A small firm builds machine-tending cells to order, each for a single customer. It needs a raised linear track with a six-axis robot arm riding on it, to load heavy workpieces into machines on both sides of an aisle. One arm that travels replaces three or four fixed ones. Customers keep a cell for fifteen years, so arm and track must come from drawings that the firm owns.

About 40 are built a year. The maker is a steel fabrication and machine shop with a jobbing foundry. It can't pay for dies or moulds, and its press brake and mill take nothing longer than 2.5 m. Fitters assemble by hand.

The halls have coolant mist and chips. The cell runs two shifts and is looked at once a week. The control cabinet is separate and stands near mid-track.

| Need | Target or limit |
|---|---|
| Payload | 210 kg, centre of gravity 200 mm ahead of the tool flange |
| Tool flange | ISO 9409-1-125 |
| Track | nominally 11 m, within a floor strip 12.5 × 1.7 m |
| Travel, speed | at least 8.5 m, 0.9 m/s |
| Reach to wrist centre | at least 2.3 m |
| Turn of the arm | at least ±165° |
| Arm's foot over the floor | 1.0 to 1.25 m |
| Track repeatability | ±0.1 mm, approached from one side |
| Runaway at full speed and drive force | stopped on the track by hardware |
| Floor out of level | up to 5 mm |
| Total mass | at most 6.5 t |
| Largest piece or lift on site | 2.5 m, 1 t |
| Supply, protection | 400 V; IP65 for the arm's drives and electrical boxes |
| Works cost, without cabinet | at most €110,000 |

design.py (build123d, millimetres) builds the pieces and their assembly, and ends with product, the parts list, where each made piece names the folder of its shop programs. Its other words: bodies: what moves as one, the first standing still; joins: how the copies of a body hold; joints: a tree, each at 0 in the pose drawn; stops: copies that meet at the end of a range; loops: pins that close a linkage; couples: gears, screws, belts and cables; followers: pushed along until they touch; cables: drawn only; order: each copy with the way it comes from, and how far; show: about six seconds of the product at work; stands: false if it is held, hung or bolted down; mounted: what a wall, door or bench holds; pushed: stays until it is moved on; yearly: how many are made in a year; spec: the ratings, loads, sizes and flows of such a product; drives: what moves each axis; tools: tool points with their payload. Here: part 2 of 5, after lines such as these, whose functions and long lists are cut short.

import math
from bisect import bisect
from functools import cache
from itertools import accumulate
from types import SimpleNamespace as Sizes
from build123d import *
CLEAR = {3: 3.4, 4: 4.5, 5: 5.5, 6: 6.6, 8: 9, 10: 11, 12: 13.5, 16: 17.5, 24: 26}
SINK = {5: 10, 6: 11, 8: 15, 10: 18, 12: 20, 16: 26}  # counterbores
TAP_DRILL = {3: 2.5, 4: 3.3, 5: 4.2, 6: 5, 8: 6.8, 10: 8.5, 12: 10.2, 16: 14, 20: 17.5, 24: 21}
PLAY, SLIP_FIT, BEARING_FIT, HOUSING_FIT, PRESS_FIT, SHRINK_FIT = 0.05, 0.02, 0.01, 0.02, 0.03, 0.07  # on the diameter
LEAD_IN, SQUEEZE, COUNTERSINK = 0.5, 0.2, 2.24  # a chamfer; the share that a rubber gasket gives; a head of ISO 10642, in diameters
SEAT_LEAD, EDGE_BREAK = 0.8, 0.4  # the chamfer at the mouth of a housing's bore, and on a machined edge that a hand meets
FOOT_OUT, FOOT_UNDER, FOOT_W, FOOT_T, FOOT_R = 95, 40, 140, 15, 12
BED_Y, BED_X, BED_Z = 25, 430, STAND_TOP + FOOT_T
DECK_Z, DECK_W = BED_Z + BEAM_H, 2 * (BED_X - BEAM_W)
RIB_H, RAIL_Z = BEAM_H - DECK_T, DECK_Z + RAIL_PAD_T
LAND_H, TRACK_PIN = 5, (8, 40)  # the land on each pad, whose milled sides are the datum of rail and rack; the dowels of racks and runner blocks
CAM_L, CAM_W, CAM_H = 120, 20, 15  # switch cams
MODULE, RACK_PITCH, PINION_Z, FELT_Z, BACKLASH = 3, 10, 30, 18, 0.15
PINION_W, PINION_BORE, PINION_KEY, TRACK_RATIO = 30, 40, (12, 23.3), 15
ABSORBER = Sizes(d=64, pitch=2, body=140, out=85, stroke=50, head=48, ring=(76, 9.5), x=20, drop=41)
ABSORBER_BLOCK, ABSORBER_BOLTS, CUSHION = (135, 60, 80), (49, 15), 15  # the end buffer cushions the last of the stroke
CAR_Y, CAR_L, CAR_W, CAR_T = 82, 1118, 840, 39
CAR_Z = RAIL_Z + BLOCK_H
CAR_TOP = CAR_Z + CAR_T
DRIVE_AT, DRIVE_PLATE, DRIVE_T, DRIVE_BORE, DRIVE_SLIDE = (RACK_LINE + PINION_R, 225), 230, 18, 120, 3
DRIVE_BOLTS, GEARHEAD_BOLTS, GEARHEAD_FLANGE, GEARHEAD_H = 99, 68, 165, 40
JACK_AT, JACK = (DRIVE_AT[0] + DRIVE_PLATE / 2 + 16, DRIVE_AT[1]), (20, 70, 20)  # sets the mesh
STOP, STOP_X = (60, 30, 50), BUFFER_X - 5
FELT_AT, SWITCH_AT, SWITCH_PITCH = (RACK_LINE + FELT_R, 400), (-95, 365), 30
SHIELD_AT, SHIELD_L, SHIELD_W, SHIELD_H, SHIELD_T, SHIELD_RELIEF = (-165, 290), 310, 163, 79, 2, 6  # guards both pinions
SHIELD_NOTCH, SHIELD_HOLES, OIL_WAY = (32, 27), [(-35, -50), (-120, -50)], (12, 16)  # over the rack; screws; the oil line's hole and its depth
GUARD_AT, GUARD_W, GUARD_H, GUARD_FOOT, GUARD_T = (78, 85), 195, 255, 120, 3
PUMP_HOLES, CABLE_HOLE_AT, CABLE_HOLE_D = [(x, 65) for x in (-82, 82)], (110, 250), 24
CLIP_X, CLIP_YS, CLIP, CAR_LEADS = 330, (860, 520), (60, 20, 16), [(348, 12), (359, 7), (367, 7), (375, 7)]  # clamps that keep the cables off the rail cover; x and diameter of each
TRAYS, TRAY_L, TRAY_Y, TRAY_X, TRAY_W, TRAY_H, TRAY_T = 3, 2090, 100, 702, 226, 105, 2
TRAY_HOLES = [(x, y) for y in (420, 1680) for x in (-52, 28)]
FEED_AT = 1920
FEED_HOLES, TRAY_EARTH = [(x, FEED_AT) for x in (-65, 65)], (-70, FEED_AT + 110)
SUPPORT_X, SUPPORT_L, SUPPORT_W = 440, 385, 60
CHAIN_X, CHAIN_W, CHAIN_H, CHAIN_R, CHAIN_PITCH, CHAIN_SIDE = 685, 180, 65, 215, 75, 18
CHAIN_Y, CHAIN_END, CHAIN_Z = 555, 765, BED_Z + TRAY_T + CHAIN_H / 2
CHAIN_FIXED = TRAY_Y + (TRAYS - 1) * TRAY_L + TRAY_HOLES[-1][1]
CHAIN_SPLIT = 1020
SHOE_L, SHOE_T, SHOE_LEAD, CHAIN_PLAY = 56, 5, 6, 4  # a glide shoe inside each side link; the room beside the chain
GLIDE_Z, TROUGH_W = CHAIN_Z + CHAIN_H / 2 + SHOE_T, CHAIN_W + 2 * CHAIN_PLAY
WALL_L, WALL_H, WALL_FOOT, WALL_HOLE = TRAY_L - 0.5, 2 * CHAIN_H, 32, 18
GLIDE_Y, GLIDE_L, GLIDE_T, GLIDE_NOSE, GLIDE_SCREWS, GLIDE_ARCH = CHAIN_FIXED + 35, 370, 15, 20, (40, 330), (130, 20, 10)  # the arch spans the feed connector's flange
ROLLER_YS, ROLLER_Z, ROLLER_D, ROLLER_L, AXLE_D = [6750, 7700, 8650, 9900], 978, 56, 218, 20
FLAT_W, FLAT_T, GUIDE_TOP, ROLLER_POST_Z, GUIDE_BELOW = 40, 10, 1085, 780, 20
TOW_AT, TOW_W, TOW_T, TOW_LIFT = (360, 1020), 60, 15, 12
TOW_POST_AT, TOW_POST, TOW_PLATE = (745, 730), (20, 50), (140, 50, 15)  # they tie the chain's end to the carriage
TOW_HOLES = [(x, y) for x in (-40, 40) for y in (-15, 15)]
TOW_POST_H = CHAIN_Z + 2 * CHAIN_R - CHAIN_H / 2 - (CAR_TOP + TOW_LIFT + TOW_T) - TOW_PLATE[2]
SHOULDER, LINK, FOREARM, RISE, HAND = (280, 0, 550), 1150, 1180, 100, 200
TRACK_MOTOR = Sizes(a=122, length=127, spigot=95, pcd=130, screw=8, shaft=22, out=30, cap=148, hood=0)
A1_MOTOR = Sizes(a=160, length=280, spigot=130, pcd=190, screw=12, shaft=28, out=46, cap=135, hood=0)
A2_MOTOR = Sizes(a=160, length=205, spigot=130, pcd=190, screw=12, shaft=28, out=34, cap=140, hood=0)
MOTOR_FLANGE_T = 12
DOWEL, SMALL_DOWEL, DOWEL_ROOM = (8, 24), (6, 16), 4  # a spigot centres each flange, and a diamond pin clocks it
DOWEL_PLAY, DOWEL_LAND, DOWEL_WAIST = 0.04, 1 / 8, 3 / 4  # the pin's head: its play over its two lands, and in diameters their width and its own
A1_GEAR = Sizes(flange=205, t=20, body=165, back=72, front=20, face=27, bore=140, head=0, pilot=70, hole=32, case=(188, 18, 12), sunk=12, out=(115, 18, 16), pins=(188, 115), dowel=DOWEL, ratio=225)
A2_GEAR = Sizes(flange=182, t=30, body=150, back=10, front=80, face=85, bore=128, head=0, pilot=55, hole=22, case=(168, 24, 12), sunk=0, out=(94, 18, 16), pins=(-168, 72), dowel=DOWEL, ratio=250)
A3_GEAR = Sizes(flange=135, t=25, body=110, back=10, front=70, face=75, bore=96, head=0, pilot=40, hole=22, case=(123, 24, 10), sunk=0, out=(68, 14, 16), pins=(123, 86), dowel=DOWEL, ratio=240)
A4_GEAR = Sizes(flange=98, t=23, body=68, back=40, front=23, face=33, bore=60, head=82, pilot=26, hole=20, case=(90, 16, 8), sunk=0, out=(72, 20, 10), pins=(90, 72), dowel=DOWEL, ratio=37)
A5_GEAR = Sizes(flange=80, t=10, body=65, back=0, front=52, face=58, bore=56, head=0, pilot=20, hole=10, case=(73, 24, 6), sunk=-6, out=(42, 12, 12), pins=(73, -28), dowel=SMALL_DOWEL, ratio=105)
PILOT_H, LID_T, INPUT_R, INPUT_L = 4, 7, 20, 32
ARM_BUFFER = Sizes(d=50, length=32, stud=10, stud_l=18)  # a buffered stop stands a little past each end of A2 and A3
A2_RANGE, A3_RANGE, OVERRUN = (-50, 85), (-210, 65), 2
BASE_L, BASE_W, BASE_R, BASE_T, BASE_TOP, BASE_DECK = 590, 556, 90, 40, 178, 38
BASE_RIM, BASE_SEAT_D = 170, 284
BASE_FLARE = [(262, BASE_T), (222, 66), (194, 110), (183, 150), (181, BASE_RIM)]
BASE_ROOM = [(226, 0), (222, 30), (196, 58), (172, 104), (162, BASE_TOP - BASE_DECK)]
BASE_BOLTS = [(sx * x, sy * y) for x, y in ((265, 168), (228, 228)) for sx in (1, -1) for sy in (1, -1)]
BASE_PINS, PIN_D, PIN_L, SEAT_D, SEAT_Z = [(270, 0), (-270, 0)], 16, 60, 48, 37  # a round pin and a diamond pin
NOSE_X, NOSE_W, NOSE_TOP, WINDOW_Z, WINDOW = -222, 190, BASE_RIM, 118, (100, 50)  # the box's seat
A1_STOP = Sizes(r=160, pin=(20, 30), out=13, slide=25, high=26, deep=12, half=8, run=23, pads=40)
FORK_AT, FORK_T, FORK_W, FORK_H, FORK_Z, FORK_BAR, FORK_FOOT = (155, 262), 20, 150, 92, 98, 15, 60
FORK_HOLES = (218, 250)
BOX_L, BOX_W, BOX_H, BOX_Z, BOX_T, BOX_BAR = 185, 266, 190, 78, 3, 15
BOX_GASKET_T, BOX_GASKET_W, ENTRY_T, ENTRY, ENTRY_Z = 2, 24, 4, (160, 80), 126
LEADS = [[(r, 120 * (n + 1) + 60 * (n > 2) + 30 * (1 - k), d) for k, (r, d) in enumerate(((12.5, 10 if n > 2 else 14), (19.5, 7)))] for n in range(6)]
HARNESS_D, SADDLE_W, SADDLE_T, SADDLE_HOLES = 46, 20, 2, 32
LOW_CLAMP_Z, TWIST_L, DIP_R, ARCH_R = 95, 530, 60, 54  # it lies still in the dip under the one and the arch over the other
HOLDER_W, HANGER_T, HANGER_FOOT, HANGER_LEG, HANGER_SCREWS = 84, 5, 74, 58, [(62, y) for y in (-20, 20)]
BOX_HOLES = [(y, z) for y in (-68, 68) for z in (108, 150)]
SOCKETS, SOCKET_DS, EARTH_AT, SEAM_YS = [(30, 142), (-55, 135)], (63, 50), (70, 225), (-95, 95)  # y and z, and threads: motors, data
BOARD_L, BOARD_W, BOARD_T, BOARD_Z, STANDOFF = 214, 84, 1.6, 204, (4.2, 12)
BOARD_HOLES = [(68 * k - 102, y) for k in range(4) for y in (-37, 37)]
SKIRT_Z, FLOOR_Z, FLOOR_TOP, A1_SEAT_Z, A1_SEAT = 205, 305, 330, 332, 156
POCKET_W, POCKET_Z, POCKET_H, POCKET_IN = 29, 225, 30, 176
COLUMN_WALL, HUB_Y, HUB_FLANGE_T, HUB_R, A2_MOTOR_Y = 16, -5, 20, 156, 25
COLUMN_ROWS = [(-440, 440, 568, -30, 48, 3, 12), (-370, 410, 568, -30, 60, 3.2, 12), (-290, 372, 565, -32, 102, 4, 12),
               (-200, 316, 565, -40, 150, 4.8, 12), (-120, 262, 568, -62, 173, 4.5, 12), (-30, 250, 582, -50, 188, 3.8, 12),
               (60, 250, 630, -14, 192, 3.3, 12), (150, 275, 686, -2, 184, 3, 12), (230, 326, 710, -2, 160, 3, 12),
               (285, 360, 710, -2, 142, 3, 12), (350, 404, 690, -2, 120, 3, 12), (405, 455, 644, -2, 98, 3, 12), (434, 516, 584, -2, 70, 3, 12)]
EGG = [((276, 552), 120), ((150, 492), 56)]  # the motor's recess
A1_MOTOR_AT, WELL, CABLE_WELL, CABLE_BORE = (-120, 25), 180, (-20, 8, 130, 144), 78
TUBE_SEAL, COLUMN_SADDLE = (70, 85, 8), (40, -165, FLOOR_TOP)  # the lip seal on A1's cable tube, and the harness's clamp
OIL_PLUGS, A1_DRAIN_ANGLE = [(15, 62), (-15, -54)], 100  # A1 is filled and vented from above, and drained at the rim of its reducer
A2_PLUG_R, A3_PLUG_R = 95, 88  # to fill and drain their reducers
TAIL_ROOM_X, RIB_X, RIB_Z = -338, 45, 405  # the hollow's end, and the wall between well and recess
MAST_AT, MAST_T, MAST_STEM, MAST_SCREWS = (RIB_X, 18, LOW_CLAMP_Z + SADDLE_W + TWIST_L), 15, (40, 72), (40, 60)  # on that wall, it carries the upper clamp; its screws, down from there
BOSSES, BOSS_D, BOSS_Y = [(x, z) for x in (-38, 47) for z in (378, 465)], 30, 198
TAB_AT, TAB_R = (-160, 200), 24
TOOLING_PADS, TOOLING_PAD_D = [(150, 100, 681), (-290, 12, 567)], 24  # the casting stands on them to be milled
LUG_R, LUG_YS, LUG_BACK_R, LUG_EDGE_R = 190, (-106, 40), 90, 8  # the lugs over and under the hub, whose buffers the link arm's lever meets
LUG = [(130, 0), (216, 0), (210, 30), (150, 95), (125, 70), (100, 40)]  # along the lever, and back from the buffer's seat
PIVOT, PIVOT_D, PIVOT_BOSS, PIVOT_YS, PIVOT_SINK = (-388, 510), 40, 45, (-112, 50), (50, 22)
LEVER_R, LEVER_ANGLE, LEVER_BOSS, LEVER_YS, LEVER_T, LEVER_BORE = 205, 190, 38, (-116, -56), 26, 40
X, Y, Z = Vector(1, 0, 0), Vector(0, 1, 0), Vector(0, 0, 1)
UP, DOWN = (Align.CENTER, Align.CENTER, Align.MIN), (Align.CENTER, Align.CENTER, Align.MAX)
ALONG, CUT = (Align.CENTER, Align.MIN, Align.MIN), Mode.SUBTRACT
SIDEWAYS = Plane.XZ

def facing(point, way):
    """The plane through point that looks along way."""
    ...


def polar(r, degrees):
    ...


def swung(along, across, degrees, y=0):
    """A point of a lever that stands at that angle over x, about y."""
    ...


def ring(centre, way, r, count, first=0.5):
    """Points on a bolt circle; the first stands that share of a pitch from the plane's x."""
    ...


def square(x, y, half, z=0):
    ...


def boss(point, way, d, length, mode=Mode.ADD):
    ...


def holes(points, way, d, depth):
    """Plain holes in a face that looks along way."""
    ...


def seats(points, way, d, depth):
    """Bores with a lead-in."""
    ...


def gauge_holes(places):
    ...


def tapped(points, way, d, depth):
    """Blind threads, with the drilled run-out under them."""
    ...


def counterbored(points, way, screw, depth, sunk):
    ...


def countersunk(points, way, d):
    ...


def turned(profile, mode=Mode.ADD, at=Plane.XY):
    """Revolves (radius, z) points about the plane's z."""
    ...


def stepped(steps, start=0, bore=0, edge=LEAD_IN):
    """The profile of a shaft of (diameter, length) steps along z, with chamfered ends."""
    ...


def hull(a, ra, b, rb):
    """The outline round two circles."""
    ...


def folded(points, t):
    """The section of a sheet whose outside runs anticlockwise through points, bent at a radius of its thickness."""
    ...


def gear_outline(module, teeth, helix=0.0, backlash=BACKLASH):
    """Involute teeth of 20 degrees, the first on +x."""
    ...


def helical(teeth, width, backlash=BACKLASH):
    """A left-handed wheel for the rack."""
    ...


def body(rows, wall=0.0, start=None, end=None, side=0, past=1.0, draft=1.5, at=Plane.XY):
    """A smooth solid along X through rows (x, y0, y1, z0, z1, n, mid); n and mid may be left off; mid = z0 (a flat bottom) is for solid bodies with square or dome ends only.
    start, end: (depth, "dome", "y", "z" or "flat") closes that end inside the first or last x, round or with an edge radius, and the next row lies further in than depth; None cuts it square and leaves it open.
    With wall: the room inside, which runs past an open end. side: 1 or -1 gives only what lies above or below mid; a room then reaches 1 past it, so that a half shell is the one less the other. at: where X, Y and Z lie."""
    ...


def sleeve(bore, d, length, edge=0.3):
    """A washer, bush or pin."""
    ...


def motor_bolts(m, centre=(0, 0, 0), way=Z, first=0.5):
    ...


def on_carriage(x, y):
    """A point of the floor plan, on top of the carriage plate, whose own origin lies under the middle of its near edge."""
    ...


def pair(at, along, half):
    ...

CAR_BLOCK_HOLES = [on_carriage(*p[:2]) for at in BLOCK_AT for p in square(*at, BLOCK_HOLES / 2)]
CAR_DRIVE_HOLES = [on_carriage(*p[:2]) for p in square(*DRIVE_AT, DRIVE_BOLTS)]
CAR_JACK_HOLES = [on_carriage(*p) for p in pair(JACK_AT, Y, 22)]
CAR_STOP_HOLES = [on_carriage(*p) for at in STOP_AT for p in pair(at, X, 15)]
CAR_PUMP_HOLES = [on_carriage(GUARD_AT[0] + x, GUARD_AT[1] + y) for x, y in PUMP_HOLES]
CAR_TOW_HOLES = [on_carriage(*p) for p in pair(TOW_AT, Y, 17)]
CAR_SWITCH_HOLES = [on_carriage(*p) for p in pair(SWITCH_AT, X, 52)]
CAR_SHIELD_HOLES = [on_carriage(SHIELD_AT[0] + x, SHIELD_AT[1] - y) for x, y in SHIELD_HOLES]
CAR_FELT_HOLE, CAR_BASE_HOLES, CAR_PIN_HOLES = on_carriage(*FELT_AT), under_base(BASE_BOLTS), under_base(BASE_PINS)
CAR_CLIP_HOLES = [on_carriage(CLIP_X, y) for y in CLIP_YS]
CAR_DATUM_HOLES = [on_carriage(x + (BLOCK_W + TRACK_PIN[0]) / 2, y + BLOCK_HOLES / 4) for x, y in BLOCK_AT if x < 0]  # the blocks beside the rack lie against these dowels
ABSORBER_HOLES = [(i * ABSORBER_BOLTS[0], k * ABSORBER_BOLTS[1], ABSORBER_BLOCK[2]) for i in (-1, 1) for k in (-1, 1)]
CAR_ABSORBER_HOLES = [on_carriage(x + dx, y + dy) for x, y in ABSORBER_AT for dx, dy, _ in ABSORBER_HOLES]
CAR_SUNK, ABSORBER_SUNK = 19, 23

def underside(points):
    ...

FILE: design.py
def make_carriage_plate():
    with BuildPart() as plate:
        Box(CAR_W, CAR_L, CAR_T, align=ALONG)
        chamfer(plate.edges().filter_by(Plane.XY), EDGE_BREAK)
        counterbored(CAR_BLOCK_HOLES, Z, 10, CAR_T, CAR_SUNK)
        holes([on_carriage(*DRIVE_AT)], Z, DRIVE_BORE + 16, CAR_T)
        holes([on_carriage(*CABLE_HOLE_AT)], Z, CABLE_HOLE_D, CAR_T)
        holes(CAR_BASE_HOLES, Z, 24, CAR_T)
        holes(CAR_PIN_HOLES, Z, PIN_D, CAR_T)
        holes(CAR_DATUM_HOLES, Z, TRACK_PIN[0], CAR_T)
        tapped(CAR_CLIP_HOLES, Z, 6, 14)
        tapped(underside(CAR_ABSORBER_HOLES), -Z, 16, 27)
        tapped(CAR_DRIVE_HOLES, Z, 12, 22)
        tapped(CAR_JACK_HOLES + CAR_PUMP_HOLES, Z, 8, 18)
        tapped(CAR_TOW_HOLES, Z, 10, 22)
        tapped(underside(CAR_STOP_HOLES + [CAR_FELT_HOLE]), -Z, 12, 22)
        tapped(underside(CAR_SWITCH_HOLES + CAR_SHIELD_HOLES), -Z, 6, 14)
    return plate.part


def make_drive_plate():
    with BuildPart() as plate:
        with BuildSketch():
            RectangleRounded(DRIVE_PLATE, DRIVE_PLATE, 6)
            Circle(DRIVE_BORE / 2, mode=CUT)
            with Locations(*square(0, 0, DRIVE_BOLTS)):
                SlotCenterToCenter(2 * DRIVE_SLIDE, CLEAR[12], mode=CUT)
        extrude(amount=DRIVE_T)
        holes(square(0, 0, GEARHEAD_BOLTS, DRIVE_T), Z, 10, DRIVE_T)
    return plate.part


JACK_HOLES, JACK_SCREW = [(0, y, JACK[2]) for y in (-22, 22)], (JACK[0] / 2, 0, JACK[2] / 2)


def make_jack_block():
    with BuildPart() as block:
        Box(*JACK, align=UP)
        holes(JACK_HOLES, Z, CLEAR[8], JACK[2])
        holes([JACK_SCREW], X, 10, JACK[0])
    return block.part


STOP_HOLES = [(x, 0, STOP[2]) for x in (-15, 15)]


def make_stop_block():
    with BuildPart() as block:
        Box(*STOP, align=UP)
        counterbored(STOP_HOLES, Z, 12, STOP[2], 13)
    return block.part


def make_absorber_block():
    """It hangs under the carriage, upside down."""
    with BuildPart() as block:
        Box(*ABSORBER_BLOCK, align=UP)
        holes([(0, ABSORBER_BLOCK[1] / 2, ABSORBER.drop)], Y, ABSORBER.d + 0.5, ABSORBER_BLOCK[1])
        counterbored(ABSORBER_HOLES, Z, 16, ABSORBER_BLOCK[2], ABSORBER_SUNK)
    return block.part


def make_shock_absorber():
    with BuildPart() as absorber:
        turned(stepped([(ABSORBER.d, ABSORBER.body), (20, ABSORBER.stroke), (ABSORBER.head, ABSORBER.out - ABSORBER.stroke)], start=-ABSORBER.body / 2, edge=2))
    return absorber.part


def make_cable_clip():
    """A split block round the carriage's four cables; its screw stands at the origin."""
    with BuildPart() as clip:
        with Locations((-8, 0, 0)):
            Box(*CLIP, align=(Align.MIN, Align.CENTER, Align.MIN))
        for x, d in CAR_LEADS:
            holes([(x - CLIP_X, CLIP[1] / 2, CLIP[2] / 2)], Y, d, CLIP[1])
        holes([(0, 0, CLIP[2])], Z, CLEAR[6], CLIP[2])
    return clip.part


def make_track_pinion():
    with BuildPart() as pinion:
        add(helical(PINION_Z, PINION_W))
        holes([(0, 0, PINION_W)], Z, PINION_BORE, PINION_W)
        Box(PINION_KEY[1], PINION_KEY[0], PINION_W, align=(Align.MIN, Align.CENTER, Align.MIN), mode=CUT)
    return pinion.part


# The gearhead stands on the drive plate; its shaft reaches down to the rack.
SHAFT_END, GEARHEAD_NOSE = RAIL_Z + 1 - CAR_TOP - DRIVE_T, -62
GEARHEAD_ROOM = [(25, GEARHEAD_NOSE), (25, -30), (48, -30), (48, 6), (0, 6)]


def make_gearhead_case():
    with BuildPart() as case:
        with BuildSketch():
            RectangleRounded(GEARHEAD_FLANGE, GEARHEAD_FLANGE, 12)
        extrude(amount=MOTOR_FLANGE_T)
        with BuildSketch():
            RectangleRounded(TRACK_MOTOR.a - 4, TRACK_MOTOR.a - 4, 10)
        extrude(amount=GEARHEAD_H)
        Cylinder((DRIVE_BORE - PLAY) / 2, -GEARHEAD_NOSE, align=DOWN)
        turned([(0, GEARHEAD_NOSE), *GEARHEAD_ROOM], CUT)
        holes([(0, 0, GEARHEAD_H)], Z, 42, GEARHEAD_H)
        holes([(0, 0, GEARHEAD_H)], Z, TRACK_MOTOR.spigot, 4)
        holes(square(0, 0, GEARHEAD_BOLTS, MOTOR_FLANGE_T), Z, CLEAR[10], MOTOR_FLANGE_T)
        tapped(motor_bolts(TRACK_MOTOR, (0, 0, GEARHEAD_H)), Z, 8, 16)
    return case.part


def make_gearhead_output():
    r, seat = (PINION_BORE - 0.04) / 2, SHAFT_END + PINION_W
    with BuildPart() as shaft:
        turned([(0, SHAFT_END + 0.5), (r, SHAFT_END + 0.5), (r, seat), (25 - PLAY, seat), (25 - PLAY, -30 + PLAY), (48 - PLAY, -30 + PLAY), (48 - PLAY, 6 - PLAY), (0, 6 - PLAY)])
        with Locations((0, 0, SHAFT_END + 2)):
            Box(PINION_KEY[1] - 0.3, PINION_KEY[0] - PLAY, PINION_W - 4, align=(Align.MIN, Align.CENTER, Align.MIN))  # key DIN 6885
        tapped([(0, 0, SHAFT_END + 0.5)], -Z, 12, 28)
        holes([(0, 0, 6)], Z, 19, 20)
    return shaft.part


def make_gearhead_sun():
    """Sun pinion with the clamping hub for the motor's shaft."""
    with BuildPart() as sun:
        turned(stepped([(18, 19), (40, 27)], start=-12))
        holes([(0, 0, 34)], Z, TRACK_MOTOR.shaft, 24)
        with Locations((20, 0, 34)):
            Box(20, 1.5, 16, align=DOWN, mode=CUT)
    return sun.part


FELT_W, FELT_DROP = 24, CAR_Z - RAIL_Z - 3


def make_felt_axle():
    with BuildPart() as axle:
        turned([(0, -4), (10, -4), (10, -0.2), (6, -0.2), (6, FELT_W + 0.2), (12, FELT_W + 0.2), (12, FELT_DROP), (6, FELT_DROP), (6, FELT_DROP + 18), (0, FELT_DROP + 18)])
    return axle.part


def make_felt_pinion():
    with BuildPart() as felt:
        add(helical(FELT_Z, FELT_W, 2 * BACKLASH))
        holes([(0, 0, FELT_W)], Z, 12.1, FELT_W)
    return felt.part


SWITCH_H = CAR_Z - DECK_Z - CAM_H - 3


def make_track_switch():
    """Three inductive switches in one housing, hanging from z = 0; its slots set the point where the near end's trips."""
    with BuildPart() as switch:
        Box(120, 40, 10, align=DOWN)
        Box(88, 40, SWITCH_H - 12, align=DOWN)
        with GridLocations(SWITCH_PITCH, 1, 3, 1):
            Cylinder(9, SWITCH_H, align=DOWN)
        with BuildSketch():
            with Locations(*pair((0, 0), X, 52)):
                SlotCenterToCenter(10, CLEAR[6], rotation=90)
        extrude(amount=-10, mode=CUT)
    return switch.part


def shield_windows():
    """Round the reducer's nose and the felt pinion's axle; both are open toward the rack, so that the guard slides off."""
    with BuildSketch(mode=Mode.PRIVATE) as windows:
        for (x, y), d in ((DRIVE_AT, DRIVE_BORE + 16), (FELT_AT, 30)):
            with Locations((x - SHIELD_AT[0] - SHIELD_W / 2, SHIELD_AT[1] - y)):
                SlotCenterToCenter(SHIELD_W, d)
    return windows.sketch


def make_pinion_guard():
    """It hangs under the carriage, upside down; its side wall stands at x = 0."""
    half = SHIELD_L / 2
    with BuildPart() as guard:
        extrude(Plane.YZ.offset(-SHIELD_W) * folded([(-half, SHIELD_H), (-half, 0), (half, 0), (half, SHIELD_H)], SHIELD_T), SHIELD_W - SHIELD_RELIEF, dir=X)
        extrude(Plane.XZ * folded([(-2 * SHIELD_RELIEF, 0), (0, 0), (0, SHIELD_H)], SHIELD_T), half - SHIELD_RELIEF, both=True)
        extrude(shield_windows(), SHIELD_T, mode=CUT)
        with Locations((-SHIELD_W, 0, SHIELD_NOTCH[1])):
            Box(SHIELD_NOTCH[0], SHIELD_L, SHIELD_H, align=(Align.MIN, Align.CENTER, Align.MIN), mode=CUT)
        holes([(*p, SHIELD_T) for p in SHIELD_HOLES], Z, CLEAR[6], SHIELD_T)
        holes([(0, SHIELD_AT[1] - FELT_AT[1], OIL_WAY[1])], X, OIL_WAY[0], SHIELD_T)
    return guard.part


def make_cable_bush():
    r = CABLE_HOLE_D / 2
    with BuildPart() as bush:
        turned([(r - 2, -CAR_T), (r + 0.2, -CAR_T), (r + 0.2, 0), (r + 3, 0), (r + 3, 2), (r - 1, 2), (r - 2, 1)])
    return bush.part


def make_pump_guard():
    with BuildPart() as guard:
        extrude(Plane.YZ * folded([(0, GUARD_H), (0, 0), (GUARD_FOOT, 0)], GUARD_T), GUARD_W / 2, both=True)
        holes([(*p, GUARD_T) for p in PUMP_HOLES], Z, CLEAR[8], GUARD_T)
    return guard.part


def make_oil_pump():
    with BuildPart() as pump:
        with BuildSketch(Plane.XY.offset(GUARD_T)):
            with Locations((0, 65)):
                RectangleRounded(GUARD_W - 6, 100, 8)
        extrude(amount=8)
        with BuildSketch(Plane.XY.offset(GUARD_T)):
            with Locations((0, 65)):
                RectangleRounded(144, 104, 14)
        extrude(amount=180)  # tank
        with BuildSketch(Plane.XY.offset(GUARD_T + 180)):
            with Locations((0, 60)):
                RectangleRounded(130, 90, 20)
        extrude(amount=85)  # motor and timer
        fillet(pump.edges().group_by(Axis.Z)[-1], 12)
        holes([(*p, GUARD_T + 8) for p in PUMP_HOLES], Z, CLEAR[8], 8)
    return pump.part


# ---------------------------------------------------------------- cable chain
# In a tray's own coordinates. One guide wall stands outside the tray, against the side next to the bed, and the other on its floor.
WALL_XS, SUPPORT_YS = (-TRAY_W / 2, CHAIN_X + TROUGH_W / 2 - TRAY_X), [y for _, y in TRAY_HOLES[::2]]
WALL_Y, WALL_SCREW_XS = sum(SUPPORT_YS) / 2, (WALL_XS[0] - WALL_HOLE, WALL_XS[1] + WALL_HOLE)
WALL_HOLES, TRAY_WALL_HOLES = [(WALL_HOLE, y - WALL_Y, TRAY_T) for y in SUPPORT_YS], [(WALL_SCREW_XS[1], y) for y in SUPPORT_YS]
GLIDE_AT, GLIDE_XS = GLIDE_Y - TRAY_Y - (TRAYS - 1) * TRAY_L, [CHAIN_X + side * (CHAIN_W - CHAIN_SIDE) / 2 - TRAY_X for side in (-1, 1)]
GLIDE_TAPS, TRAY_GLIDE_HOLES = [(x, 0, GLIDE_T / 2) for x in GLIDE_SCREWS], [(x, GLIDE_AT + y) for x in GLIDE_XS for y in GLIDE_SCREWS]
TRAY_FLOOR_HOLES = TRAY_HOLES + FEED_HOLES + TRAY_WALL_HOLES + TRAY_GLIDE_HOLES


def make_tray():
    half = TRAY_W / 2
    with BuildPart() as tray:
        extrude(Plane.XZ * folded([(-half, TRAY_H), (-half, 0), (half, 0), (half, TRAY_H)], TRAY_T), TRAY_L - 0.5, dir=Y)
        holes([(*p, TRAY_T) for p in TRAY_FLOOR_HOLES], Z, CLEAR[6], TRAY_T)
        holes([(*TRAY_EARTH, TRAY_T)], Z, CLEAR[8], TRAY_T)
    return tray.part


def make_guide_wall():
    """Along y, with the face that guides the chain at x = 0."""
    with BuildPart() as wall:
        extrude(Plane.XZ * folded([(0, WALL_H), (0, 0), (WALL_FOOT, 0)], TRAY_T), WALL_L / 2, both=True)
        holes(WALL_HOLES, Z, CLEAR[6], TRAY_T)
    return wall.part


def make_glide_bar():
    """Cut flat: x runs along the track, y up from the tray's floor. Its top rises from the lower run's shoes toward the first roller."""
    low, slope = GLIDE_Z - BED_Z - TRAY_T, (ROLLER_Z + ROLLER_D / 2 - GLIDE_Z) / (ROLLER_YS[0] - GLIDE_Y)
    width, height, corner = GLIDE_ARCH
    with BuildPart() as bar:
        with BuildSketch() as outline:
            Polygon((0, 0), (GLIDE_L, 0), (GLIDE_L, low + slope * GLIDE_L), (0, low), align=None)
            fillet(outline.vertices().sort_by(Axis.Y)[2:], GLIDE_NOSE)
            with Locations((FEED_AT - GLIDE_AT, 0)):
                RectangleRounded(width, 2 * height, corner, mode=CUT)
        extrude(amount=GLIDE_T)
        tapped(GLIDE_TAPS, -Y, 6, 16)
    return bar.part


SUPPORT_HOLES = [(TRAY_X + x - SUPPORT_X, 0, FOOT_T) for x in (*[x for x, _ in TRAY_HOLES[:2]], *WALL_SCREW_XS)]


def make_tray_support():
    with BuildPart() as support:
        Box(SUPPORT_L, SUPPORT_W, FOOT_T, align=(Align.MIN, Align.CENTER, Align.MIN))
        holes(SUPPORT_HOLES, Z, 6, FOOT_T)
    return support.part


CHAIN_FIXED_HOLES = [(TRAY_X + x - CHAIN_X, CHAIN_FIXED - CHAIN_Y, 6 - CHAIN_R - CHAIN_H / 2) for x, _ in TRAY_HOLES[:2]]
CHAIN_TOW_HOLES = [(x, TOW_POST_AT[1] + y - CHAIN_Y, 6 + CHAIN_R - CHAIN_H / 2) for x, y in TOW_HOLES]


def chain_part(moving):
    """The loop or the lying run; the origin is the centre of the loop."""
    outer, inner, fixed, end = CHAIN_R + CHAIN_H / 2, CHAIN_R - CHAIN_H / 2, CHAIN_FIXED - CHAIN_Y, CHAIN_END - CHAIN_Y
    level = CHAIN_SPLIT - CHAIN_Z - CHAIN_R + (0.1 if moving else -0.1)
    pins = [Location((y, -CHAIN_R)) for y in range(0, fixed - 40, CHAIN_PITCH)] + [Location(polar(CHAIN_R, a), a + 90) for a in range(250, 100, -20)]
    pins += [Location((y, CHAIN_R), 180) for y in range(0, end - 70, CHAIN_PITCH)]
    shoes = [Location((y + CHAIN_PITCH / 2, -inner)) for y in range(0, fixed - 40, CHAIN_PITCH)] + [Location(polar(inner, a), a + 90) for a in range(260, 90, -20)]
    shoes += [Location((y + CHAIN_PITCH / 2, inner), 180) for y in range(0, end - 70, CHAIN_PITCH)]
    mine = lambda places: [p for p in places if (p.position.Y > level) == moving]
    with BuildSketch(mode=Mode.PRIVATE) as side:
        Circle(outer)
        Circle(inner, mode=CUT)
        Rectangle(outer, 2 * outer, align=(Align.MIN, Align.CENTER), mode=CUT)
        with Locations((0, inner if moving else -outer)):
            Rectangle(end if moving else fixed + 30, CHAIN_H, align=Align.MIN)
        with Locations(*shoes):
            Polygon((-SHOE_L / 2, 0), (SHOE_L / 2, 0), (SHOE_L / 2 - SHOE_LEAD, SHOE_T), (SHOE_LEAD - SHOE_L / 2, SHOE_T), align=None)
        with Locations((-outer, level)):
            Rectangle(fixed + 2 * outer, 2 * outer, align=(Align.MIN, Align.MIN if moving else Align.MAX), mode=Mode.INTERSECT)
        with Locations(*mine(p * Pos(0, CHAIN_H / 2) for p in pins)):
            Rectangle(4, 20, mode=CUT)
    with BuildSketch(mode=Mode.PRIVATE) as bars:
        with Locations(*mine(p * Pos(-CHAIN_PITCH / 4, k * (CHAIN_H / 2 - 7)) for p in pins for k in (-1, 1))):
            Rectangle(18, 6)
        with Locations((end - 35, inner + 3) if moving else (fixed, 3 - outer)):  # end bracket
            Rectangle(60, 6)
    with BuildPart() as chain:
        for x in (-CHAIN_W / 2, CHAIN_W / 2 - CHAIN_SIDE):
            extrude(Plane.YZ.offset(x) * side.sketch, CHAIN_SIDE, dir=X)
        extrude(Plane.YZ.offset(CHAIN_SIDE - CHAIN_W / 2) * bars.sketch, CHAIN_W - 2 * CHAIN_SIDE, dir=X)
        holes(CHAIN_TOW_HOLES if moving else CHAIN_FIXED_HOLES, Z, CLEAR[6], 6)
    return chain.part

def make_feed_plug():
    """Heavy connector for the cabinet's cables."""
    with BuildPart() as plug:
        Box(150, 110, 6, align=UP)
        with BuildSketch():
            RectangleRounded(110, 110, 10)
        extrude(amount=75)
        holes([(x, 0, 6) for x, _ in FEED_HOLES], Z, CLEAR[6], 6)
    return plug.part


def flat_post(below):
    """Flat bar along x; the roller's axle stands at the origin."""
    with BuildPart() as post:
        with Locations((-below, 0, 0)):
            Box(below + GUIDE_TOP - ROLLER_Z, FLAT_W, FLAT_T, align=(Align.MIN, Align.CENTER, Align.MIN))
        holes([(0, 0, FLAT_T)], Z, CLEAR[10], FLAT_T)
    return post.part


def make_roller_post():
    return flat_post(ROLLER_Z - ROLLER_POST_Z)


def make_guide_post():
    return flat_post(GUIDE_BELOW)


AXLE_L = ROLLER_L + 1


def make_roller_axle():
    with BuildPart() as axle:
        turned(stepped([(AXLE_D, AXLE_L)]))
        tapped([(0, 0, AXLE_L)], Z, 10, 20)
        tapped([(0, 0, 0)], -Z, 10, 20)
    return axle.part


def make_roller():
    return sleeve(AXLE_D + 0.5, ROLLER_D, ROLLER_L, 1)


TOW_REACH, TOW_BACK = TOW_POST_AT[0] - TOW_AT[0], TOW_POST_AT[1] - TOW_AT[1]
TOW_BOLTS = [(0, y) for y in (-17, 17)]


def make_tow_arm():
    half = TOW_W / 2
    with BuildPart() as arm:
        with BuildSketch() as outline:
            Polygon((-20, -half), (TOW_REACH - 20, -half), (TOW_REACH - 20, TOW_BACK - 35), (TOW_REACH + 20, TOW_BACK - 35), (TOW_REACH + 20, half), (-20, half), align=None)
            fillet(outline.vertices(), 8)
            with Locations(*TOW_BOLTS):
                Circle(CLEAR[10] / 2, mode=CUT)
        extrude(amount=TOW_T)
    return arm.part


def make_tow_spacer():
    with BuildPart() as spacer:
        with BuildSketch():
            RectangleRounded(40, TOW_W, 8)
            with Locations(*TOW_BOLTS):
                Circle(CLEAR[10] / 2, mode=CUT)
        extrude(amount=TOW_LIFT)
    return spacer.part


def make_tow_post():
    with BuildPart() as post:
        Box(*TOW_POST, TOW_POST_H, align=UP)
    return post.part


TOW_PLATE_HOLES = [(*p, TOW_PLATE[2]) for p in TOW_HOLES]


def make_tow_plate():
    with BuildPart() as plate:
        Box(*TOW_PLATE, align=UP)
        holes(TOW_PLATE_HOLES, Z, 6, TOW_PLATE[2])
    return plate.part


# ---------------------------------------------------------------- reducers
def case_bolts(g, centre=(0, 0, 0), way=Z):
    """On A4 none at its dowel, or over the two pinions."""
    points = ring(centre, way, *g.case[:2], 0 if g is A4_GEAR else 0.5)
    return [p for k, p in enumerate(points) if g is not A4_GEAR or k not in (0, 2, 6)]


CASE, OUTPUT = 0, 1
A1_DRAIN_WAY = Vector(polar(1, A1_DRAIN_ANGLE))
A1_DRAIN = A1_DRAIN_WAY * A1_GEAR.flange + Z * A1_GEAR.t / 2


def dowel_at(g, flange, centre, way=Z):
    return ring(centre, way, g.pins[flange], 1, 0)


def dowel_hole(g, flange, centre, way, depth=0):
    holes(dowel_at(g, flange, centre, way), way, g.dowel[0], depth or g.dowel[1] / 2 + DOWEL_ROOM)


def diamond_pin(d, length, edge=LEAD_IN):
    """Its round shank is tight in any H7 hole, so that it can't turn. Its head is relieved along x, toward the spigot or the round pin, so that the distance between the two may scatter."""
    with BuildPart() as pin:
        turned(stepped([(d + PRESS_FIT, length / 2), (d - DOWEL_PLAY, length / 2)], -length / 2, edge=edge))
        with BuildSketch():
            Circle(d)
            half = [(DOWEL_LAND / 2, -d / 2), (DOWEL_WAIST * d / 2, 0), (DOWEL_LAND / 2, d / 2)]
            Polygon(*half, *[(-x, -y) for x, y in half], align=None, mode=CUT)
        extrude(amount=length / 2, mode=CUT)
    return pin.part


def case_face(g):
    """The middle of the flange's face that lies on the link, and the way it looks."""
    return ((0, 0, g.t), Z) if g.sunk < 0 else ((0, 0, 0), -Z)


def output_bolts(g, centre, way=Z):
    """On A4 only those that a driver reaches past the wrist's fork; on A5 none over the way of A6's shaft."""
    points = ring(centre, way, *g.out[:2], 0 if g is A4_GEAR else 0.5)
    return [p for k, p in enumerate(points) if 3 <= k % 10 <= 7] if g is A4_GEAR else points[1:-1] if g is A5_GEAR else points


def carrier_span(g):
    """Where the carrier begins, and where the pin ring between its two main bearings begins and ends."""
    start = {A1_GEAR.ratio: 8, A2_GEAR.ratio: 16, A3_GEAR.ratio: 16}.get(g.ratio, LID_T + 5) - g.back
    end = 12 if g.head else g.front
    return start, round(0.65 * start + 0.35 * end), round(0.35 * start + 0.65 * end)


def reducer_case(g):
    _, a, b = carrier_span(g)
    r, lid = g.body - PLAY / 2 * math.ceil(g.body / 70), g.hole < 22  # more play on the large spigots
    mouth = [(g.head + 0.5, g.front), (g.head + 0.5, 11.5), (g.bore, 11.5)] if g.head else [(g.bore, g.front)]
    nose = [(r, g.t), (r, g.front)] if g.front > g.t else []
    tail = [(g.bore, LID_T - g.back), (g.hole, LID_T - g.back), (g.hole, -g.back)] if lid else [(g.bore, -g.back)]
    spigot = [(r - LEAD_IN, -g.back), (r, LEAD_IN - g.back), (r, 0)] if g.back else []
    with BuildPart() as case:
        turned([*spigot, (g.flange, 0), (g.flange, g.t - 2), (g.flange - 2, g.t), *nose, *mouth, (g.bore, b), (g.bore - 6, b), (g.bore - 6, a), (g.bore, a), *tail])
        holes(case_bolts(g, (0, 0, g.t)), Z, CLEAR[g.case[2]], g.t)
        if g.sunk > 0:
            holes(case_bolts(g, (0, 0, g.t)), Z, SINK[g.case[2]], g.sunk)
        if g.sunk < 0:
            holes(case_bolts(g), -Z, SINK[g.case[2]], -g.sunk)
            holes(output_bolts(g, (0, 0, 0)), -Z, SINK[g.out[2]], LID_T)  # each is shut by a sealing cap
        holes(dowel_at(g, CASE, *case_face(g)), case_face(g)[1], g.dowel[0], g.dowel[1] / 2)
        if g is A1_GEAR:
            holes([(A1_STOP.r, 0, g.t)], Z, A1_STOP.pin[0], A1_STOP.pin[1] - A1_STOP.out)
            holes([A1_DRAIN], A1_DRAIN_WAY, 10, 20)
            holes([A1_DRAIN], A1_DRAIN_WAY, TAP_DRILL[10], g.flange - g.bore + 1)
    return case.part


def output_depth(g):
    return 16 if g.head else 2 * g.out[2]


def reducer_output(g):
    start, a, b = carrier_span(g)
    r, hole = g.bore - PLAY / 2, g.hole + 0.5 * (g.hole < 22)
    head = [(r, 12), (g.head, 12), (g.head, g.face)] if g.head else [(r, g.face)]
    pilot = g.pilot - PLAY / 2
    with BuildPart() as output:
        turned([(hole, start), (r, start), (r, a - PLAY), (r - 6.5, a - PLAY), (r - 6.5, b + PLAY), (r, b + PLAY), *head,
                (pilot, g.face), (pilot, g.face + PILOT_H - LEAD_IN), (pilot - LEAD_IN, g.face + PILOT_H), (hole, g.face + PILOT_H)])
        if g.sunk < 0:  # bolted through the carrier
            counterbored(output_bolts(g, (0, 0, start)), -Z, g.out[2], g.face, 22 - start)
        else:
            tapped(output_bolts(g, (0, 0, g.face)), Z, g.out[2], output_depth(g))
        dowel_hole(g, OUTPUT, (0, 0, g.face), Z)
        if g is A1_GEAR:  # centre gear and cable tube
            gear_r = math.hypot(*A1_MOTOR_AT) - INPUT_R - 0.5
            turned([(hole, start), (hole, SKIRT_Z - FLOOR_TOP), (TUBE_SEAL[0] / 2, SKIRT_Z - FLOOR_TOP), (TUBE_SEAL[0] / 2, start - 30), (gear_r, start - 30), (gear_r, start - 14), (60, start - 14), (60, start)])
        if g.hole == 22:  # three spur gears on the crankshafts, and the carrier's bolts between them
            teeth = 2 * int((g.bore - INPUT_R - 2) / 3) - 2
            for p in ring((0, 0, start - 13), Z, INPUT_R + 0.5 + 0.75 * (teeth + 2), 3, 0):
                extrude(Pos(p) * gear_outline(1.5, teeth), 10)
                boss(p - Z * 2, Z, 22, 15)
            holes(ring((0, 0, start), Z, 0.72 * g.bore, 3), -Z, 20, 12)
            boss((0, 0, g.face), -Z, 2 * hole + 2, LID_T)  # the cap that keeps the oil in
    return output.part


def make_input_gear():
    """Keyed to the motor's shaft, whose end lies at z = 0."""
    with BuildPart() as gear:
        turned(stepped([(2 * INPUT_R - 2, INPUT_L)], start=4 - INPUT_L))
        extrude(Plane.XY.offset(-12) * gear_outline(1, 2 * INPUT_R - 2), 15)
        holes([(0, 0, 0)], Z, 28.02, INPUT_L)
        with Locations((14, 0, 0)):
            Box(6.4, 8.02, INPUT_L, align=DOWN, mode=CUT)
        holes([(0, 0, 4)], Z, CLEAR[8], 4)
    return gear.part


def reducer_input(g, seat, seat_l, reach, bore=0):
    """The eccentric shaft; it runs in the case's lid and stands reach out of it."""
    d, collar = 2 * g.hole - PLAY, 2 * g.hole + 8
    steps = [(seat, seat_l), *([(d, reach - seat_l - 1)] if reach > seat_l + 1 else []), (collar, 1 - PLAY), (d, LID_T + 2 * PLAY), (collar, 4), (d, 28)]
    with BuildPart() as shaft:
        turned(stepped(steps, start=-g.back - reach, bore=bore))
    return shaft.part


# ---------------------------------------------------------------- base
FORK_BOLTS = [(sx * FORK_AT[0], sy * y, 0) for sx in (1, -1) for sy in (1, -1) for y in FORK_HOLES]
FORK_SEATS = [(sx * FORK_AT[0], sy * sum(FORK_HOLES) / 2) for sx in (1, -1) for sy in (1, -1)]
FORK_SEAT = (FORK_T + 20, FORK_FOOT + 20)
NOSE_HOLES = [(NOSE_X, y, z) for y, z in BOX_HOLES]
BASE_GEAR_HOLES = output_bolts(A1_GEAR, (0, 0, BASE_TOP - BASE_DECK))
HANGER_AT = Vector(HARNESS_D / 2, 0, BASE_TOP - BASE_DECK)
BASE_HANGER_HOLES = [HANGER_AT + Vector(p) for p in HANGER_SCREWS]
BASE_GAUGES, A1_PADS = [((0, -183, 152), -Y)], [polar(A1_STOP.r, 180 + side * A1_STOP.pads) for side in (-1, 1)]


def bell(points, mode=Mode.ADD):
    """A body of revolution whose side is a smooth curve through points."""
    with BuildSketch(Plane.XZ, mode=Mode.PRIVATE) as half:
        with BuildLine():
            Spline(*points)
            Polyline(points[-1], (0, points[-1][1]), (0, points[0][1]), points[0])
        make_face()
    revolve(half.sketch, Axis.Z, mode=mode)


@cache
def base_outside():
    with BuildPart() as base:
        with BuildSketch():
            RectangleRounded(BASE_L, BASE_W, BASE_R)
        extrude(amount=BASE_T, taper=2)
        fillet(base.edges().group_by(Axis.Z)[-1], 10)
        bell(BASE_FLARE)
        boss((0, 0, BASE_RIM), Z, BASE_SEAT_D, BASE_TOP - BASE_RIM)
        with BuildSketch(Plane.YZ.offset(NOSE_X)):
            with Locations((0, (NOSE_TOP + 20) / 2)):
                RectangleRounded(NOSE_W, NOSE_TOP - 20, 10)
        extrude(amount=80)
    return base.part


@cache
def base_room():
    with BuildPart() as room:
        bell(BASE_ROOM)
        with BuildSketch(Plane.YZ.offset(NOSE_X - 20)):
            with Locations((0, WINDOW_Z)):
                RectangleRounded(*WINDOW, 15)
        extrude(amount=110)
    return room.part


def stop_arc(half):
    return Edge.make_circle(A1_STOP.r, start_angle=180 - half, end_angle=180 + half)


def stop_slot():
    with BuildSketch(Plane.XY.offset(BASE_RIM), mode=Mode.PRIVATE) as slot:
        SlotArc(stop_arc(A1_STOP.pads), A1_STOP.slide + 0.2)
    return slot.sketch


def make_a1_stop_slide():
    with BuildPart() as slide:
        with BuildSketch():
            SlotArc(stop_arc(A1_STOP.half), A1_STOP.slide)
        extrude(amount=A1_STOP.high)
    return slide.part


def make_base_frame():
    with BuildPart() as base:
        add(base_outside())
        add(base_room(), mode=CUT)
        seats([(0, 0, BASE_TOP)], Z, 2 * A1_GEAR.pilot, BASE_DECK)
        dowel_hole(A1_GEAR, OUTPUT, (0, 0, BASE_TOP), Z)
        extrude(stop_slot(), -A1_STOP.deep, mode=CUT)
        gauge_holes(BASE_GAUGES)
        holes(BASE_GEAR_HOLES, -Z, CLEAR[16], BASE_DECK)
        holes([(*p, 0) for p in BASE_BOLTS], -Z, CLEAR[24], BASE_T)
        holes([(*p, SEAT_Z) for p in BASE_BOLTS], -Z, SEAT_D, 20)
        holes([(*p, 0) for p in BASE_PINS], -Z, PIN_D + 0.05, BASE_T + 5)
        with BuildSketch(Plane.XY.offset(SEAT_Z)):
            with Locations(*FORK_SEATS):
                RectangleRounded(*FORK_SEAT, 11)
        extrude(amount=40, mode=CUT)
        counterbored(FORK_BOLTS, -Z, 12, SEAT_Z, 14)
        tapped(NOSE_HOLES, -X, 8, 16)
        tapped(BASE_HANGER_HOLES, -Z, 6, 13)
    return base.part


FORK_FOOT_X = sum(FORK_HOLES) / 2 - FORK_AT[1]
FORK_TAPS = [(y - FORK_AT[1], 0, FORK_T / 2) for y in FORK_HOLES]


def make_fork_slot():
    """Cut flat: x points away from the base, y up from its foot."""
    sill = FORK_Z - SEAT_Z
    with BuildPart() as slot:
        with BuildSketch():
            with Locations((0, sill + FORK_H / 2)):
                RectangleRounded(FORK_W, FORK_H, 8)
            Polygon((FORK_FOOT_X - FORK_FOOT / 2, 0), (FORK_FOOT_X + FORK_FOOT / 2, 0), (FORK_FOOT_X + FORK_FOOT / 2, 16), (52, sill - 16), (52, sill + 5), (FORK_FOOT_X - FORK_FOOT / 2, sill + 5), align=None)
            with Locations((0, sill + FORK_H / 2)):
                RectangleRounded(FORK_W - 2 * FORK_BAR, FORK_H - 2 * FORK_BAR, 5, mode=CUT)
        extrude(amount=FORK_T)
        tapped(FORK_TAPS, -Y, 12, 20)
    return slot.part


# The connection box, in the base's own coordinates: two angles, screwed into a ring with sealant in both seams, and a cover on each side.
BOX_FRONT, BOX_TOP = NOSE_X - (1 - SQUEEZE) * ENTRY_T, BOX_Z + BOX_H
BOX_REAR, BOX_MIDDLE = BOX_FRONT - BOX_L, Vector(BOX_FRONT - BOX_L / 2, 0, BOX_Z + BOX_H / 2)
BAR_AT = [(i * (BOX_L / 2 - BOX_T - BOX_BAR / 2), k * (BOX_H / 2 - (BOX_T + BOX_BAR / 2 if i == k else 14))) for i in (1, -1) for k in (-1, 1)]  # from the middle; two lie in the seams
ROOF_SCREWS, WALL_SCREWS = [(BOX_MIDDLE.X + BAR_AT[1][0], y, BOX_TOP) for y in SEAM_YS], [(BOX_REAR, y, BOX_MIDDLE.Z + BAR_AT[2][1]) for y in SEAM_YS]
BAR_HOLES = [(BOX_BAR / 2, 0, BOX_W / 2 + y) for y in SEAM_YS]
SOCKET_AT, BOX_SCREWS = [(BOX_REAR, y, z) for y, z in SOCKETS], [(BOX_FRONT, y, z) for y, z in BOX_HOLES]
BOARD_POSTS = [(BOX_FRONT, y, BOARD_Z + z) for y, z in BOARD_HOLES]


def make_connection_box():
    """Its floor, and the wall that lies on the base."""
    with BuildPart() as box:
        extrude(Plane.XZ * folded([(BOX_REAR, BOX_Z), (BOX_FRONT, BOX_Z), (BOX_FRONT, BOX_TOP - BOX_T)], BOX_T), BOX_W / 2, both=True)
        holes(BOX_SCREWS, X, CLEAR[8], BOX_T)
        holes(BOARD_POSTS, X, STANDOFF[0], BOX_T)
        with BuildSketch(Plane.YZ.offset(BOX_FRONT)):
            with Locations((0, WINDOW_Z)):
                RectangleRounded(*WINDOW, 15)
        extrude(amount=-BOX_T, mode=CUT)
    return box.part


def make_socket_plate():
    """The box's roof and rear wall."""
    with BuildPart() as plate:
        extrude(Plane.XZ * folded([(BOX_FRONT, BOX_TOP), (BOX_REAR, BOX_TOP), (BOX_REAR, BOX_Z + BOX_T)], BOX_T), BOX_W / 2, both=True)
        for p, d in zip(SOCKET_AT, SOCKET_DS):
            holes([p], -X, d + 0.5, BOX_T)
        holes(ROOF_SCREWS, Z, CLEAR[6], BOX_T)
        holes(WALL_SCREWS, -X, CLEAR[6], BOX_T)
        holes([(BOX_REAR, *EARTH_AT)], -X, CLEAR[8], BOX_T)
    return plate.part


def make_box_bar():
    with BuildPart() as bar:
        Box(BOX_BAR, BOX_BAR, BOX_W, align=UP)
        tapped([(0, 0, BOX_W)], Z, 6, 13)
        tapped([(0, 0, 0)], -Z, 6, 13)
        holes(BAR_HOLES, X, 6, BOX_BAR)
    return bar.part


def box_side(t, rim=0):
    with BuildPart() as side:
        with BuildSketch():
            RectangleRounded(BOX_L, BOX_H, BOX_T)
            with Locations(*BAR_AT):
                Circle(CLEAR[6] / 2, mode=CUT)
            if rim:
                RectangleRounded(BOX_L - 2 * rim, BOX_H - 2 * rim, 10, mode=CUT)
        extrude(amount=t)
    return side.part


def make_box_cover():
    return box_side(BOX_T)


def make_box_gasket():
    return box_side(BOX_GASKET_T, BOX_GASKET_W)


def make_entry_seal():
    """Between box and base, with a hole that grips each lead; x and y are the base's y and z."""
    with BuildPart() as seal:
        with BuildSketch():
            with Locations((0, ENTRY_Z)):
                RectangleRounded(*ENTRY, 8)
            with Locations(*BOX_HOLES):
                Circle(CLEAR[8] / 2, mode=CUT)
            for r, angle, d in sum(LEADS, []):
                with Locations(Vector(polar(r, angle)) + Y * WINDOW_Z):
                    Circle(d / 2, mode=CUT)
        extrude(amount=ENTRY_T)
    return seal.part


def make_board_standoff():
    with BuildPart() as standoff:
        Cylinder(STANDOFF[0] / 2, STANDOFF[1], align=UP)
        tapped([(0, 0, STANDOFF[1])], Z, 3, 8)
    return standoff.part


def make_harness_clamp():
    """A saddle over the harness, which runs along y."""
    r = HARNESS_D / 2
    with BuildPart() as saddle:
        Box(2 * SADDLE_HOLES + 16, SADDLE_W, SADDLE_T, align=UP)
        for grow, mode in ((SADDLE_T, Mode.ADD), (0, CUT)):
            boss((0, -SADDLE_W / 2, r), Y, 2 * (r + grow), SADDLE_W, mode)
            Box(2 * (r + grow), SADDLE_W, r, align=UP, mode=mode)
        split(bisect_by=Plane.XY)
        holes([(*p, SADDLE_T) for p in pair((0, 0), X, SADDLE_HOLES)], Z, CLEAR[6], SADDLE_T)
    return saddle.part


def saddle_holes(centre):
    return [Vector(centre) + X * side * SADDLE_HOLES for side in (-1, 1)]


HANGER_TAPS = [(0, side * SADDLE_HOLES, HANGER_AT.Z - LOW_CLAMP_Z) for side in (-1, 1)]
MAST_TAPS, MAST_HOLES = saddle_holes((0, 0, MAST_T)), [(0, y, MAST_T) for y in MAST_SCREWS]


def make_harness_hanger():
    """It hangs under the base's deck, upside down, and carries the lower clamp."""
    with BuildPart() as hanger:
        extrude(Plane.XZ * folded([(0, HANGER_LEG), (0, 0), (HANGER_FOOT, 0)], HANGER_T), HOLDER_W / 2, both=True)
        holes([(*p, HANGER_T) for p in HANGER_SCREWS], Z, CLEAR[6], HANGER_T)
        holes(HANGER_TAPS, -X, 6, HANGER_T)
    return hanger.part


def make_harness_mast():
    """Cut flat: the upper clamp stands over the origin, and y points down. Its screws lie flush behind the harness."""
    with BuildPart() as mast:
        with BuildSketch() as outline:
            Rectangle(HOLDER_W, SADDLE_W)
            Rectangle(*MAST_STEM, align=(Align.CENTER, Align.MIN))
            fillet(outline.vertices(), 8)
        extrude(amount=MAST_T)
        holes(MAST_TAPS, Z, 6, MAST_T)
        holes(MAST_HOLES, Z, CLEAR[6], MAST_T)
        countersunk(MAST_HOLES, Z, COUNTERSINK * 6)
    return mast.part


def make_socket(d):
    """Panel socket with its plug; the thread points to -z."""
    with BuildPart() as socket:
        turned(stepped([(d, 14), (d + 12, 28), (d - 6, 20)], start=-14, edge=1))
    return socket.part


def make_resolver_board():
    with BuildPart() as board:
        with BuildSketch():
            Rectangle(BOARD_L, BOARD_W)
            with Locations(*BOARD_HOLES):
                Circle(1.6, mode=CUT)
        extrude(amount=BOARD_T)
    return board.part


# ---------------------------------------------------------------- rotating column
HUB, A2_RECESS = Vector(SHOULDER), A2_GEAR.back + 2
SKIRT_HOLES = case_bolts(A1_GEAR, (0, 0, SKIRT_Z))
HUB_HOLES = case_bolts(A2_GEAR, HUB + Y * HUB_Y, -Y)
A1_MOTOR_HOLES = motor_bolts(A1_MOTOR, (*A1_MOTOR_AT, A1_SEAT_Z))
A2_MOTOR_HOLES = motor_bolts(A2_MOTOR, HUB + Y * A2_MOTOR_Y, Y)
BOSS_HOLES = [(x, BOSS_Y, z) for x, z in BOSSES]
COLUMN_MAST_HOLES = [Vector(MAST_AT) - Z * down for down in MAST_SCREWS]
LUG_SEAT, LUG_ANGLES = LEVER_BOSS + ARM_BUFFER.length, {-1: LEVER_ANGLE - A2_RANGE[1] - OVERRUN, 1: LEVER_ANGLE - A2_RANGE[0] + OVERRUN}
A2_BUFFERS = [(HUB + swung(LUG_R, side * LUG_SEAT, a, LUG_YS[0] + ARM_BUFFER.d / 2), swung(0, -side, a)) for side, a in LUG_ANGLES.items()]
COLUMN_GAUGES = [((0, -A1_GEAR.flange, 275), -Y), (HUB + Vector(A2_GEAR.flange, HUB_Y + HUB_FLANGE_T / 2), X)]
A2_PLUGS = ring(HUB + Y * A2_MOTOR_Y, Y, A2_PLUG_R, 2)


def side_rows(rows):
    """For a loft on the plane that looks along -y."""
    return [(x, z0, z1, -near, -far, n, -mid) for x, z0, z1, far, near, n, mid in rows]


@cache
def column_room():
    """All that is hollow above the floor."""
    with BuildPart() as room:
        add(body(side_rows(COLUMN_ROWS[1:10]), COLUMN_WALL, end=(30, "flat"), at=SIDEWAYS))
        with Locations((TAIL_ROOM_X, -200, FLOOR_TOP)):
            Box(1000, 500, 500, align=Align.MIN, mode=Mode.INTERSECT)
        with Locations((A1_MOTOR_AT[0], A2_MOTOR_Y, FLOOR_TOP)):  # the plate that carries A2
            Box(1000, 300, 500, align=(Align.MIN, Align.MAX, Align.MIN), mode=CUT)
        with Locations((RIB_X, 0, RIB_Z)):
            Box(COLUMN_WALL, 300, 300, align=Align.MIN, mode=CUT)
        extrude(Plane.XZ.offset(-A2_MOTOR_Y) * hull(*EGG[0], *EGG[1]), 250, dir=Y)
        with BuildSketch(Plane.XY.offset(FLOOR_TOP)):
            with Locations(A1_MOTOR_AT):
                RectangleRounded(WELL, WELL, 22)
            with Locations(CABLE_WELL[:2]):
                RectangleRounded(*CABLE_WELL[2:], 30)
        extrude(amount=350)
    return room.part


def a1_motor_seat():
    with BuildSketch(Plane.XY.offset(A1_SEAT_Z), mode=Mode.PRIVATE) as seat:
        with Locations(A1_MOTOR_AT):
            RectangleRounded(A1_SEAT, A1_SEAT, 12)
    return seat.sketch


def stop_lug(side):
    corners = [HUB + swung(along, side * (LUG_SEAT + back), LUG_ANGLES[side], LUG_YS[1]) for along, back in LUG]
    with BuildPart(mode=Mode.PRIVATE) as lug:
        with BuildSketch(Plane.XZ.offset(-LUG_YS[1])) as outline:
            Polygon(*[(p.X, p.Z) for p in corners[::side]], align=None)
            fillet(outline.vertices().sort_by_distance((corners[2].X, corners[2].Z))[0], LUG_BACK_R)
        extrude(amount=LUG_YS[1] - LUG_YS[0], dir=-Y)
        fillet(lug.edges().filter_by(GeomType.CIRCLE), LUG_EDGE_R)
    return lug.part


@cache
def column_outside():
    with BuildPart() as column:
        add(body(side_rows(COLUMN_ROWS), start=(52, "z"), at=SIDEWAYS))
        split(bisect_by=Plane.XY.offset(FLOOR_Z - 5))
        r = A1_GEAR.flange
        turned([(0, SKIRT_Z), (r, SKIRT_Z), (r, FLOOR_TOP - 14), (r - 4, FLOOR_TOP - 4), (r - 14, FLOOR_TOP), (0, FLOOR_TOP)])
        turned([(0, HUB_Y), (A2_GEAR.flange, HUB_Y), (A2_GEAR.flange, HUB_Y + HUB_FLANGE_T), (HUB_R + 3, HUB_Y + HUB_FLANGE_T), (HUB_R + 2, 45), (HUB_R - 12, 72), (0, 72)], at=facing(HUB, Y))
        extrude(Plane.XY.offset(FLOOR_Z - 3) * hull((-60, 110), 70, TAB_AT, TAB_R), 24)  # tab
        with BuildSketch(Plane.XY.offset(FLOOR_Z)):  # seat of A1's motor
            with Locations(A1_MOTOR_AT):
                RectangleRounded(WELL - 10, WELL - 10, 18)
        extrude(amount=FLOOR_TOP - FLOOR_Z)
        extrude(a1_motor_seat(), FLOOR_TOP - A1_SEAT_Z)
        add([stop_lug(side) for side in LUG_ANGLES])
        boss((PIVOT[0], PIVOT_YS[0], PIVOT[1]), Y, 2 * PIVOT_BOSS, 24 - PIVOT_YS[0])
        for p in BOSS_HOLES:
            boss(p, -Y, BOSS_D, 60)
        for p in TOOLING_PADS:
            boss(p, -Z, TOOLING_PAD_D, 20)
        with BuildSketch(Plane.XZ.offset(-HUB_Y)):  # room for the reducer's flange
            with Locations((HUB.X, HUB.Z)):
                Circle(A2_GEAR.flange + 2)
        extrude(amount=HUB_Y - LUG_YS[0], mode=CUT)
    return column.part


@cache
def column_casting():
    with BuildPart() as column:
        add(column_outside())
        add(column_room(), mode=CUT)
        holes([(0, 0, SKIRT_Z + 18)], -Z, 2 * A1_GEAR.body + 6, FLOOR_Z - SKIRT_Z - 18)
        holes([(0, 0, FLOOR_TOP)], Z, CABLE_BORE, FLOOR_TOP - FLOOR_Z)
        holes([(*A1_MOTOR_AT, A1_SEAT_Z)], Z, 60, A1_SEAT_Z - FLOOR_Z)
        holes([HUB + Y * HUB_Y], -Y, 2 * A2_GEAR.body - 8, A2_RECESS)
        with Locations((0, 0, POCKET_Z)):
            with PolarLocations(POCKET_IN, A1_GEAR.case[1], 180 / A1_GEAR.case[1]):
                Box(40, POCKET_W, POCKET_H, align=(Align.MIN, Align.CENTER, Align.MIN), mode=CUT)
    return column.part


def make_rotating_column():
    with BuildPart() as column:
        add(column_casting())
        seats([(0, 0, SKIRT_Z)], -Z, 2 * A1_GEAR.body, 20)
        dowel_hole(A1_GEAR, CASE, (0, 0, SKIRT_Z), -Z)
        holes(SKIRT_HOLES, -Z, 12, POCKET_Z - SKIRT_Z)
        holes([(*A1_MOTOR_AT, A1_SEAT_Z)], Z, A1_MOTOR.spigot, 5)
        holes([(*p, FLOOR_TOP) for p in OIL_PLUGS], Z, 10, FLOOR_TOP - FLOOR_Z)
        holes([(0, 0, FLOOR_Z)], -Z, *TUBE_SEAL[1:])
        tapped(saddle_holes(COLUMN_SADDLE), Z, 6, 13)
        tapped(COLUMN_MAST_HOLES, -X, 6, 13)
        tapped(A1_MOTOR_HOLES, Z, 12, 17)
        seats([HUB + Y * HUB_Y], -Y, 2 * A2_GEAR.body, A2_RECESS)
        dowel_hole(A2_GEAR, CASE, HUB + Y * HUB_Y, -Y)
        holes([HUB + Y * A2_MOTOR_Y], Y, A2_MOTOR.spigot, A2_MOTOR_Y - HUB_Y)
        holes(A2_MOTOR_HOLES, Y, 12, A2_MOTOR_Y - HUB_Y)
        holes(A2_PLUGS, Y, 10, A2_MOTOR_Y - HUB_Y)
        tapped(HUB_HOLES, -Y, 12, 28)
        tapped(BOSS_HOLES, Y, 12, 14)
        for p, way in A2_BUFFERS:
            tapped([p], way, ARM_BUFFER.stud, ARM_BUFFER.stud_l + 3)
        gauge_holes(COLUMN_GAUGES)
        seats([(PIVOT[0], PIVOT_YS[0], PIVOT[1])], -Y, PIVOT_D, PIVOT_YS[1] - PIVOT_YS[0])
        holes([(PIVOT[0], PIVOT_YS[1] - PIVOT_SINK[1], PIVOT[1])], -Y, PIVOT_SINK[0], 40)
    return column.part
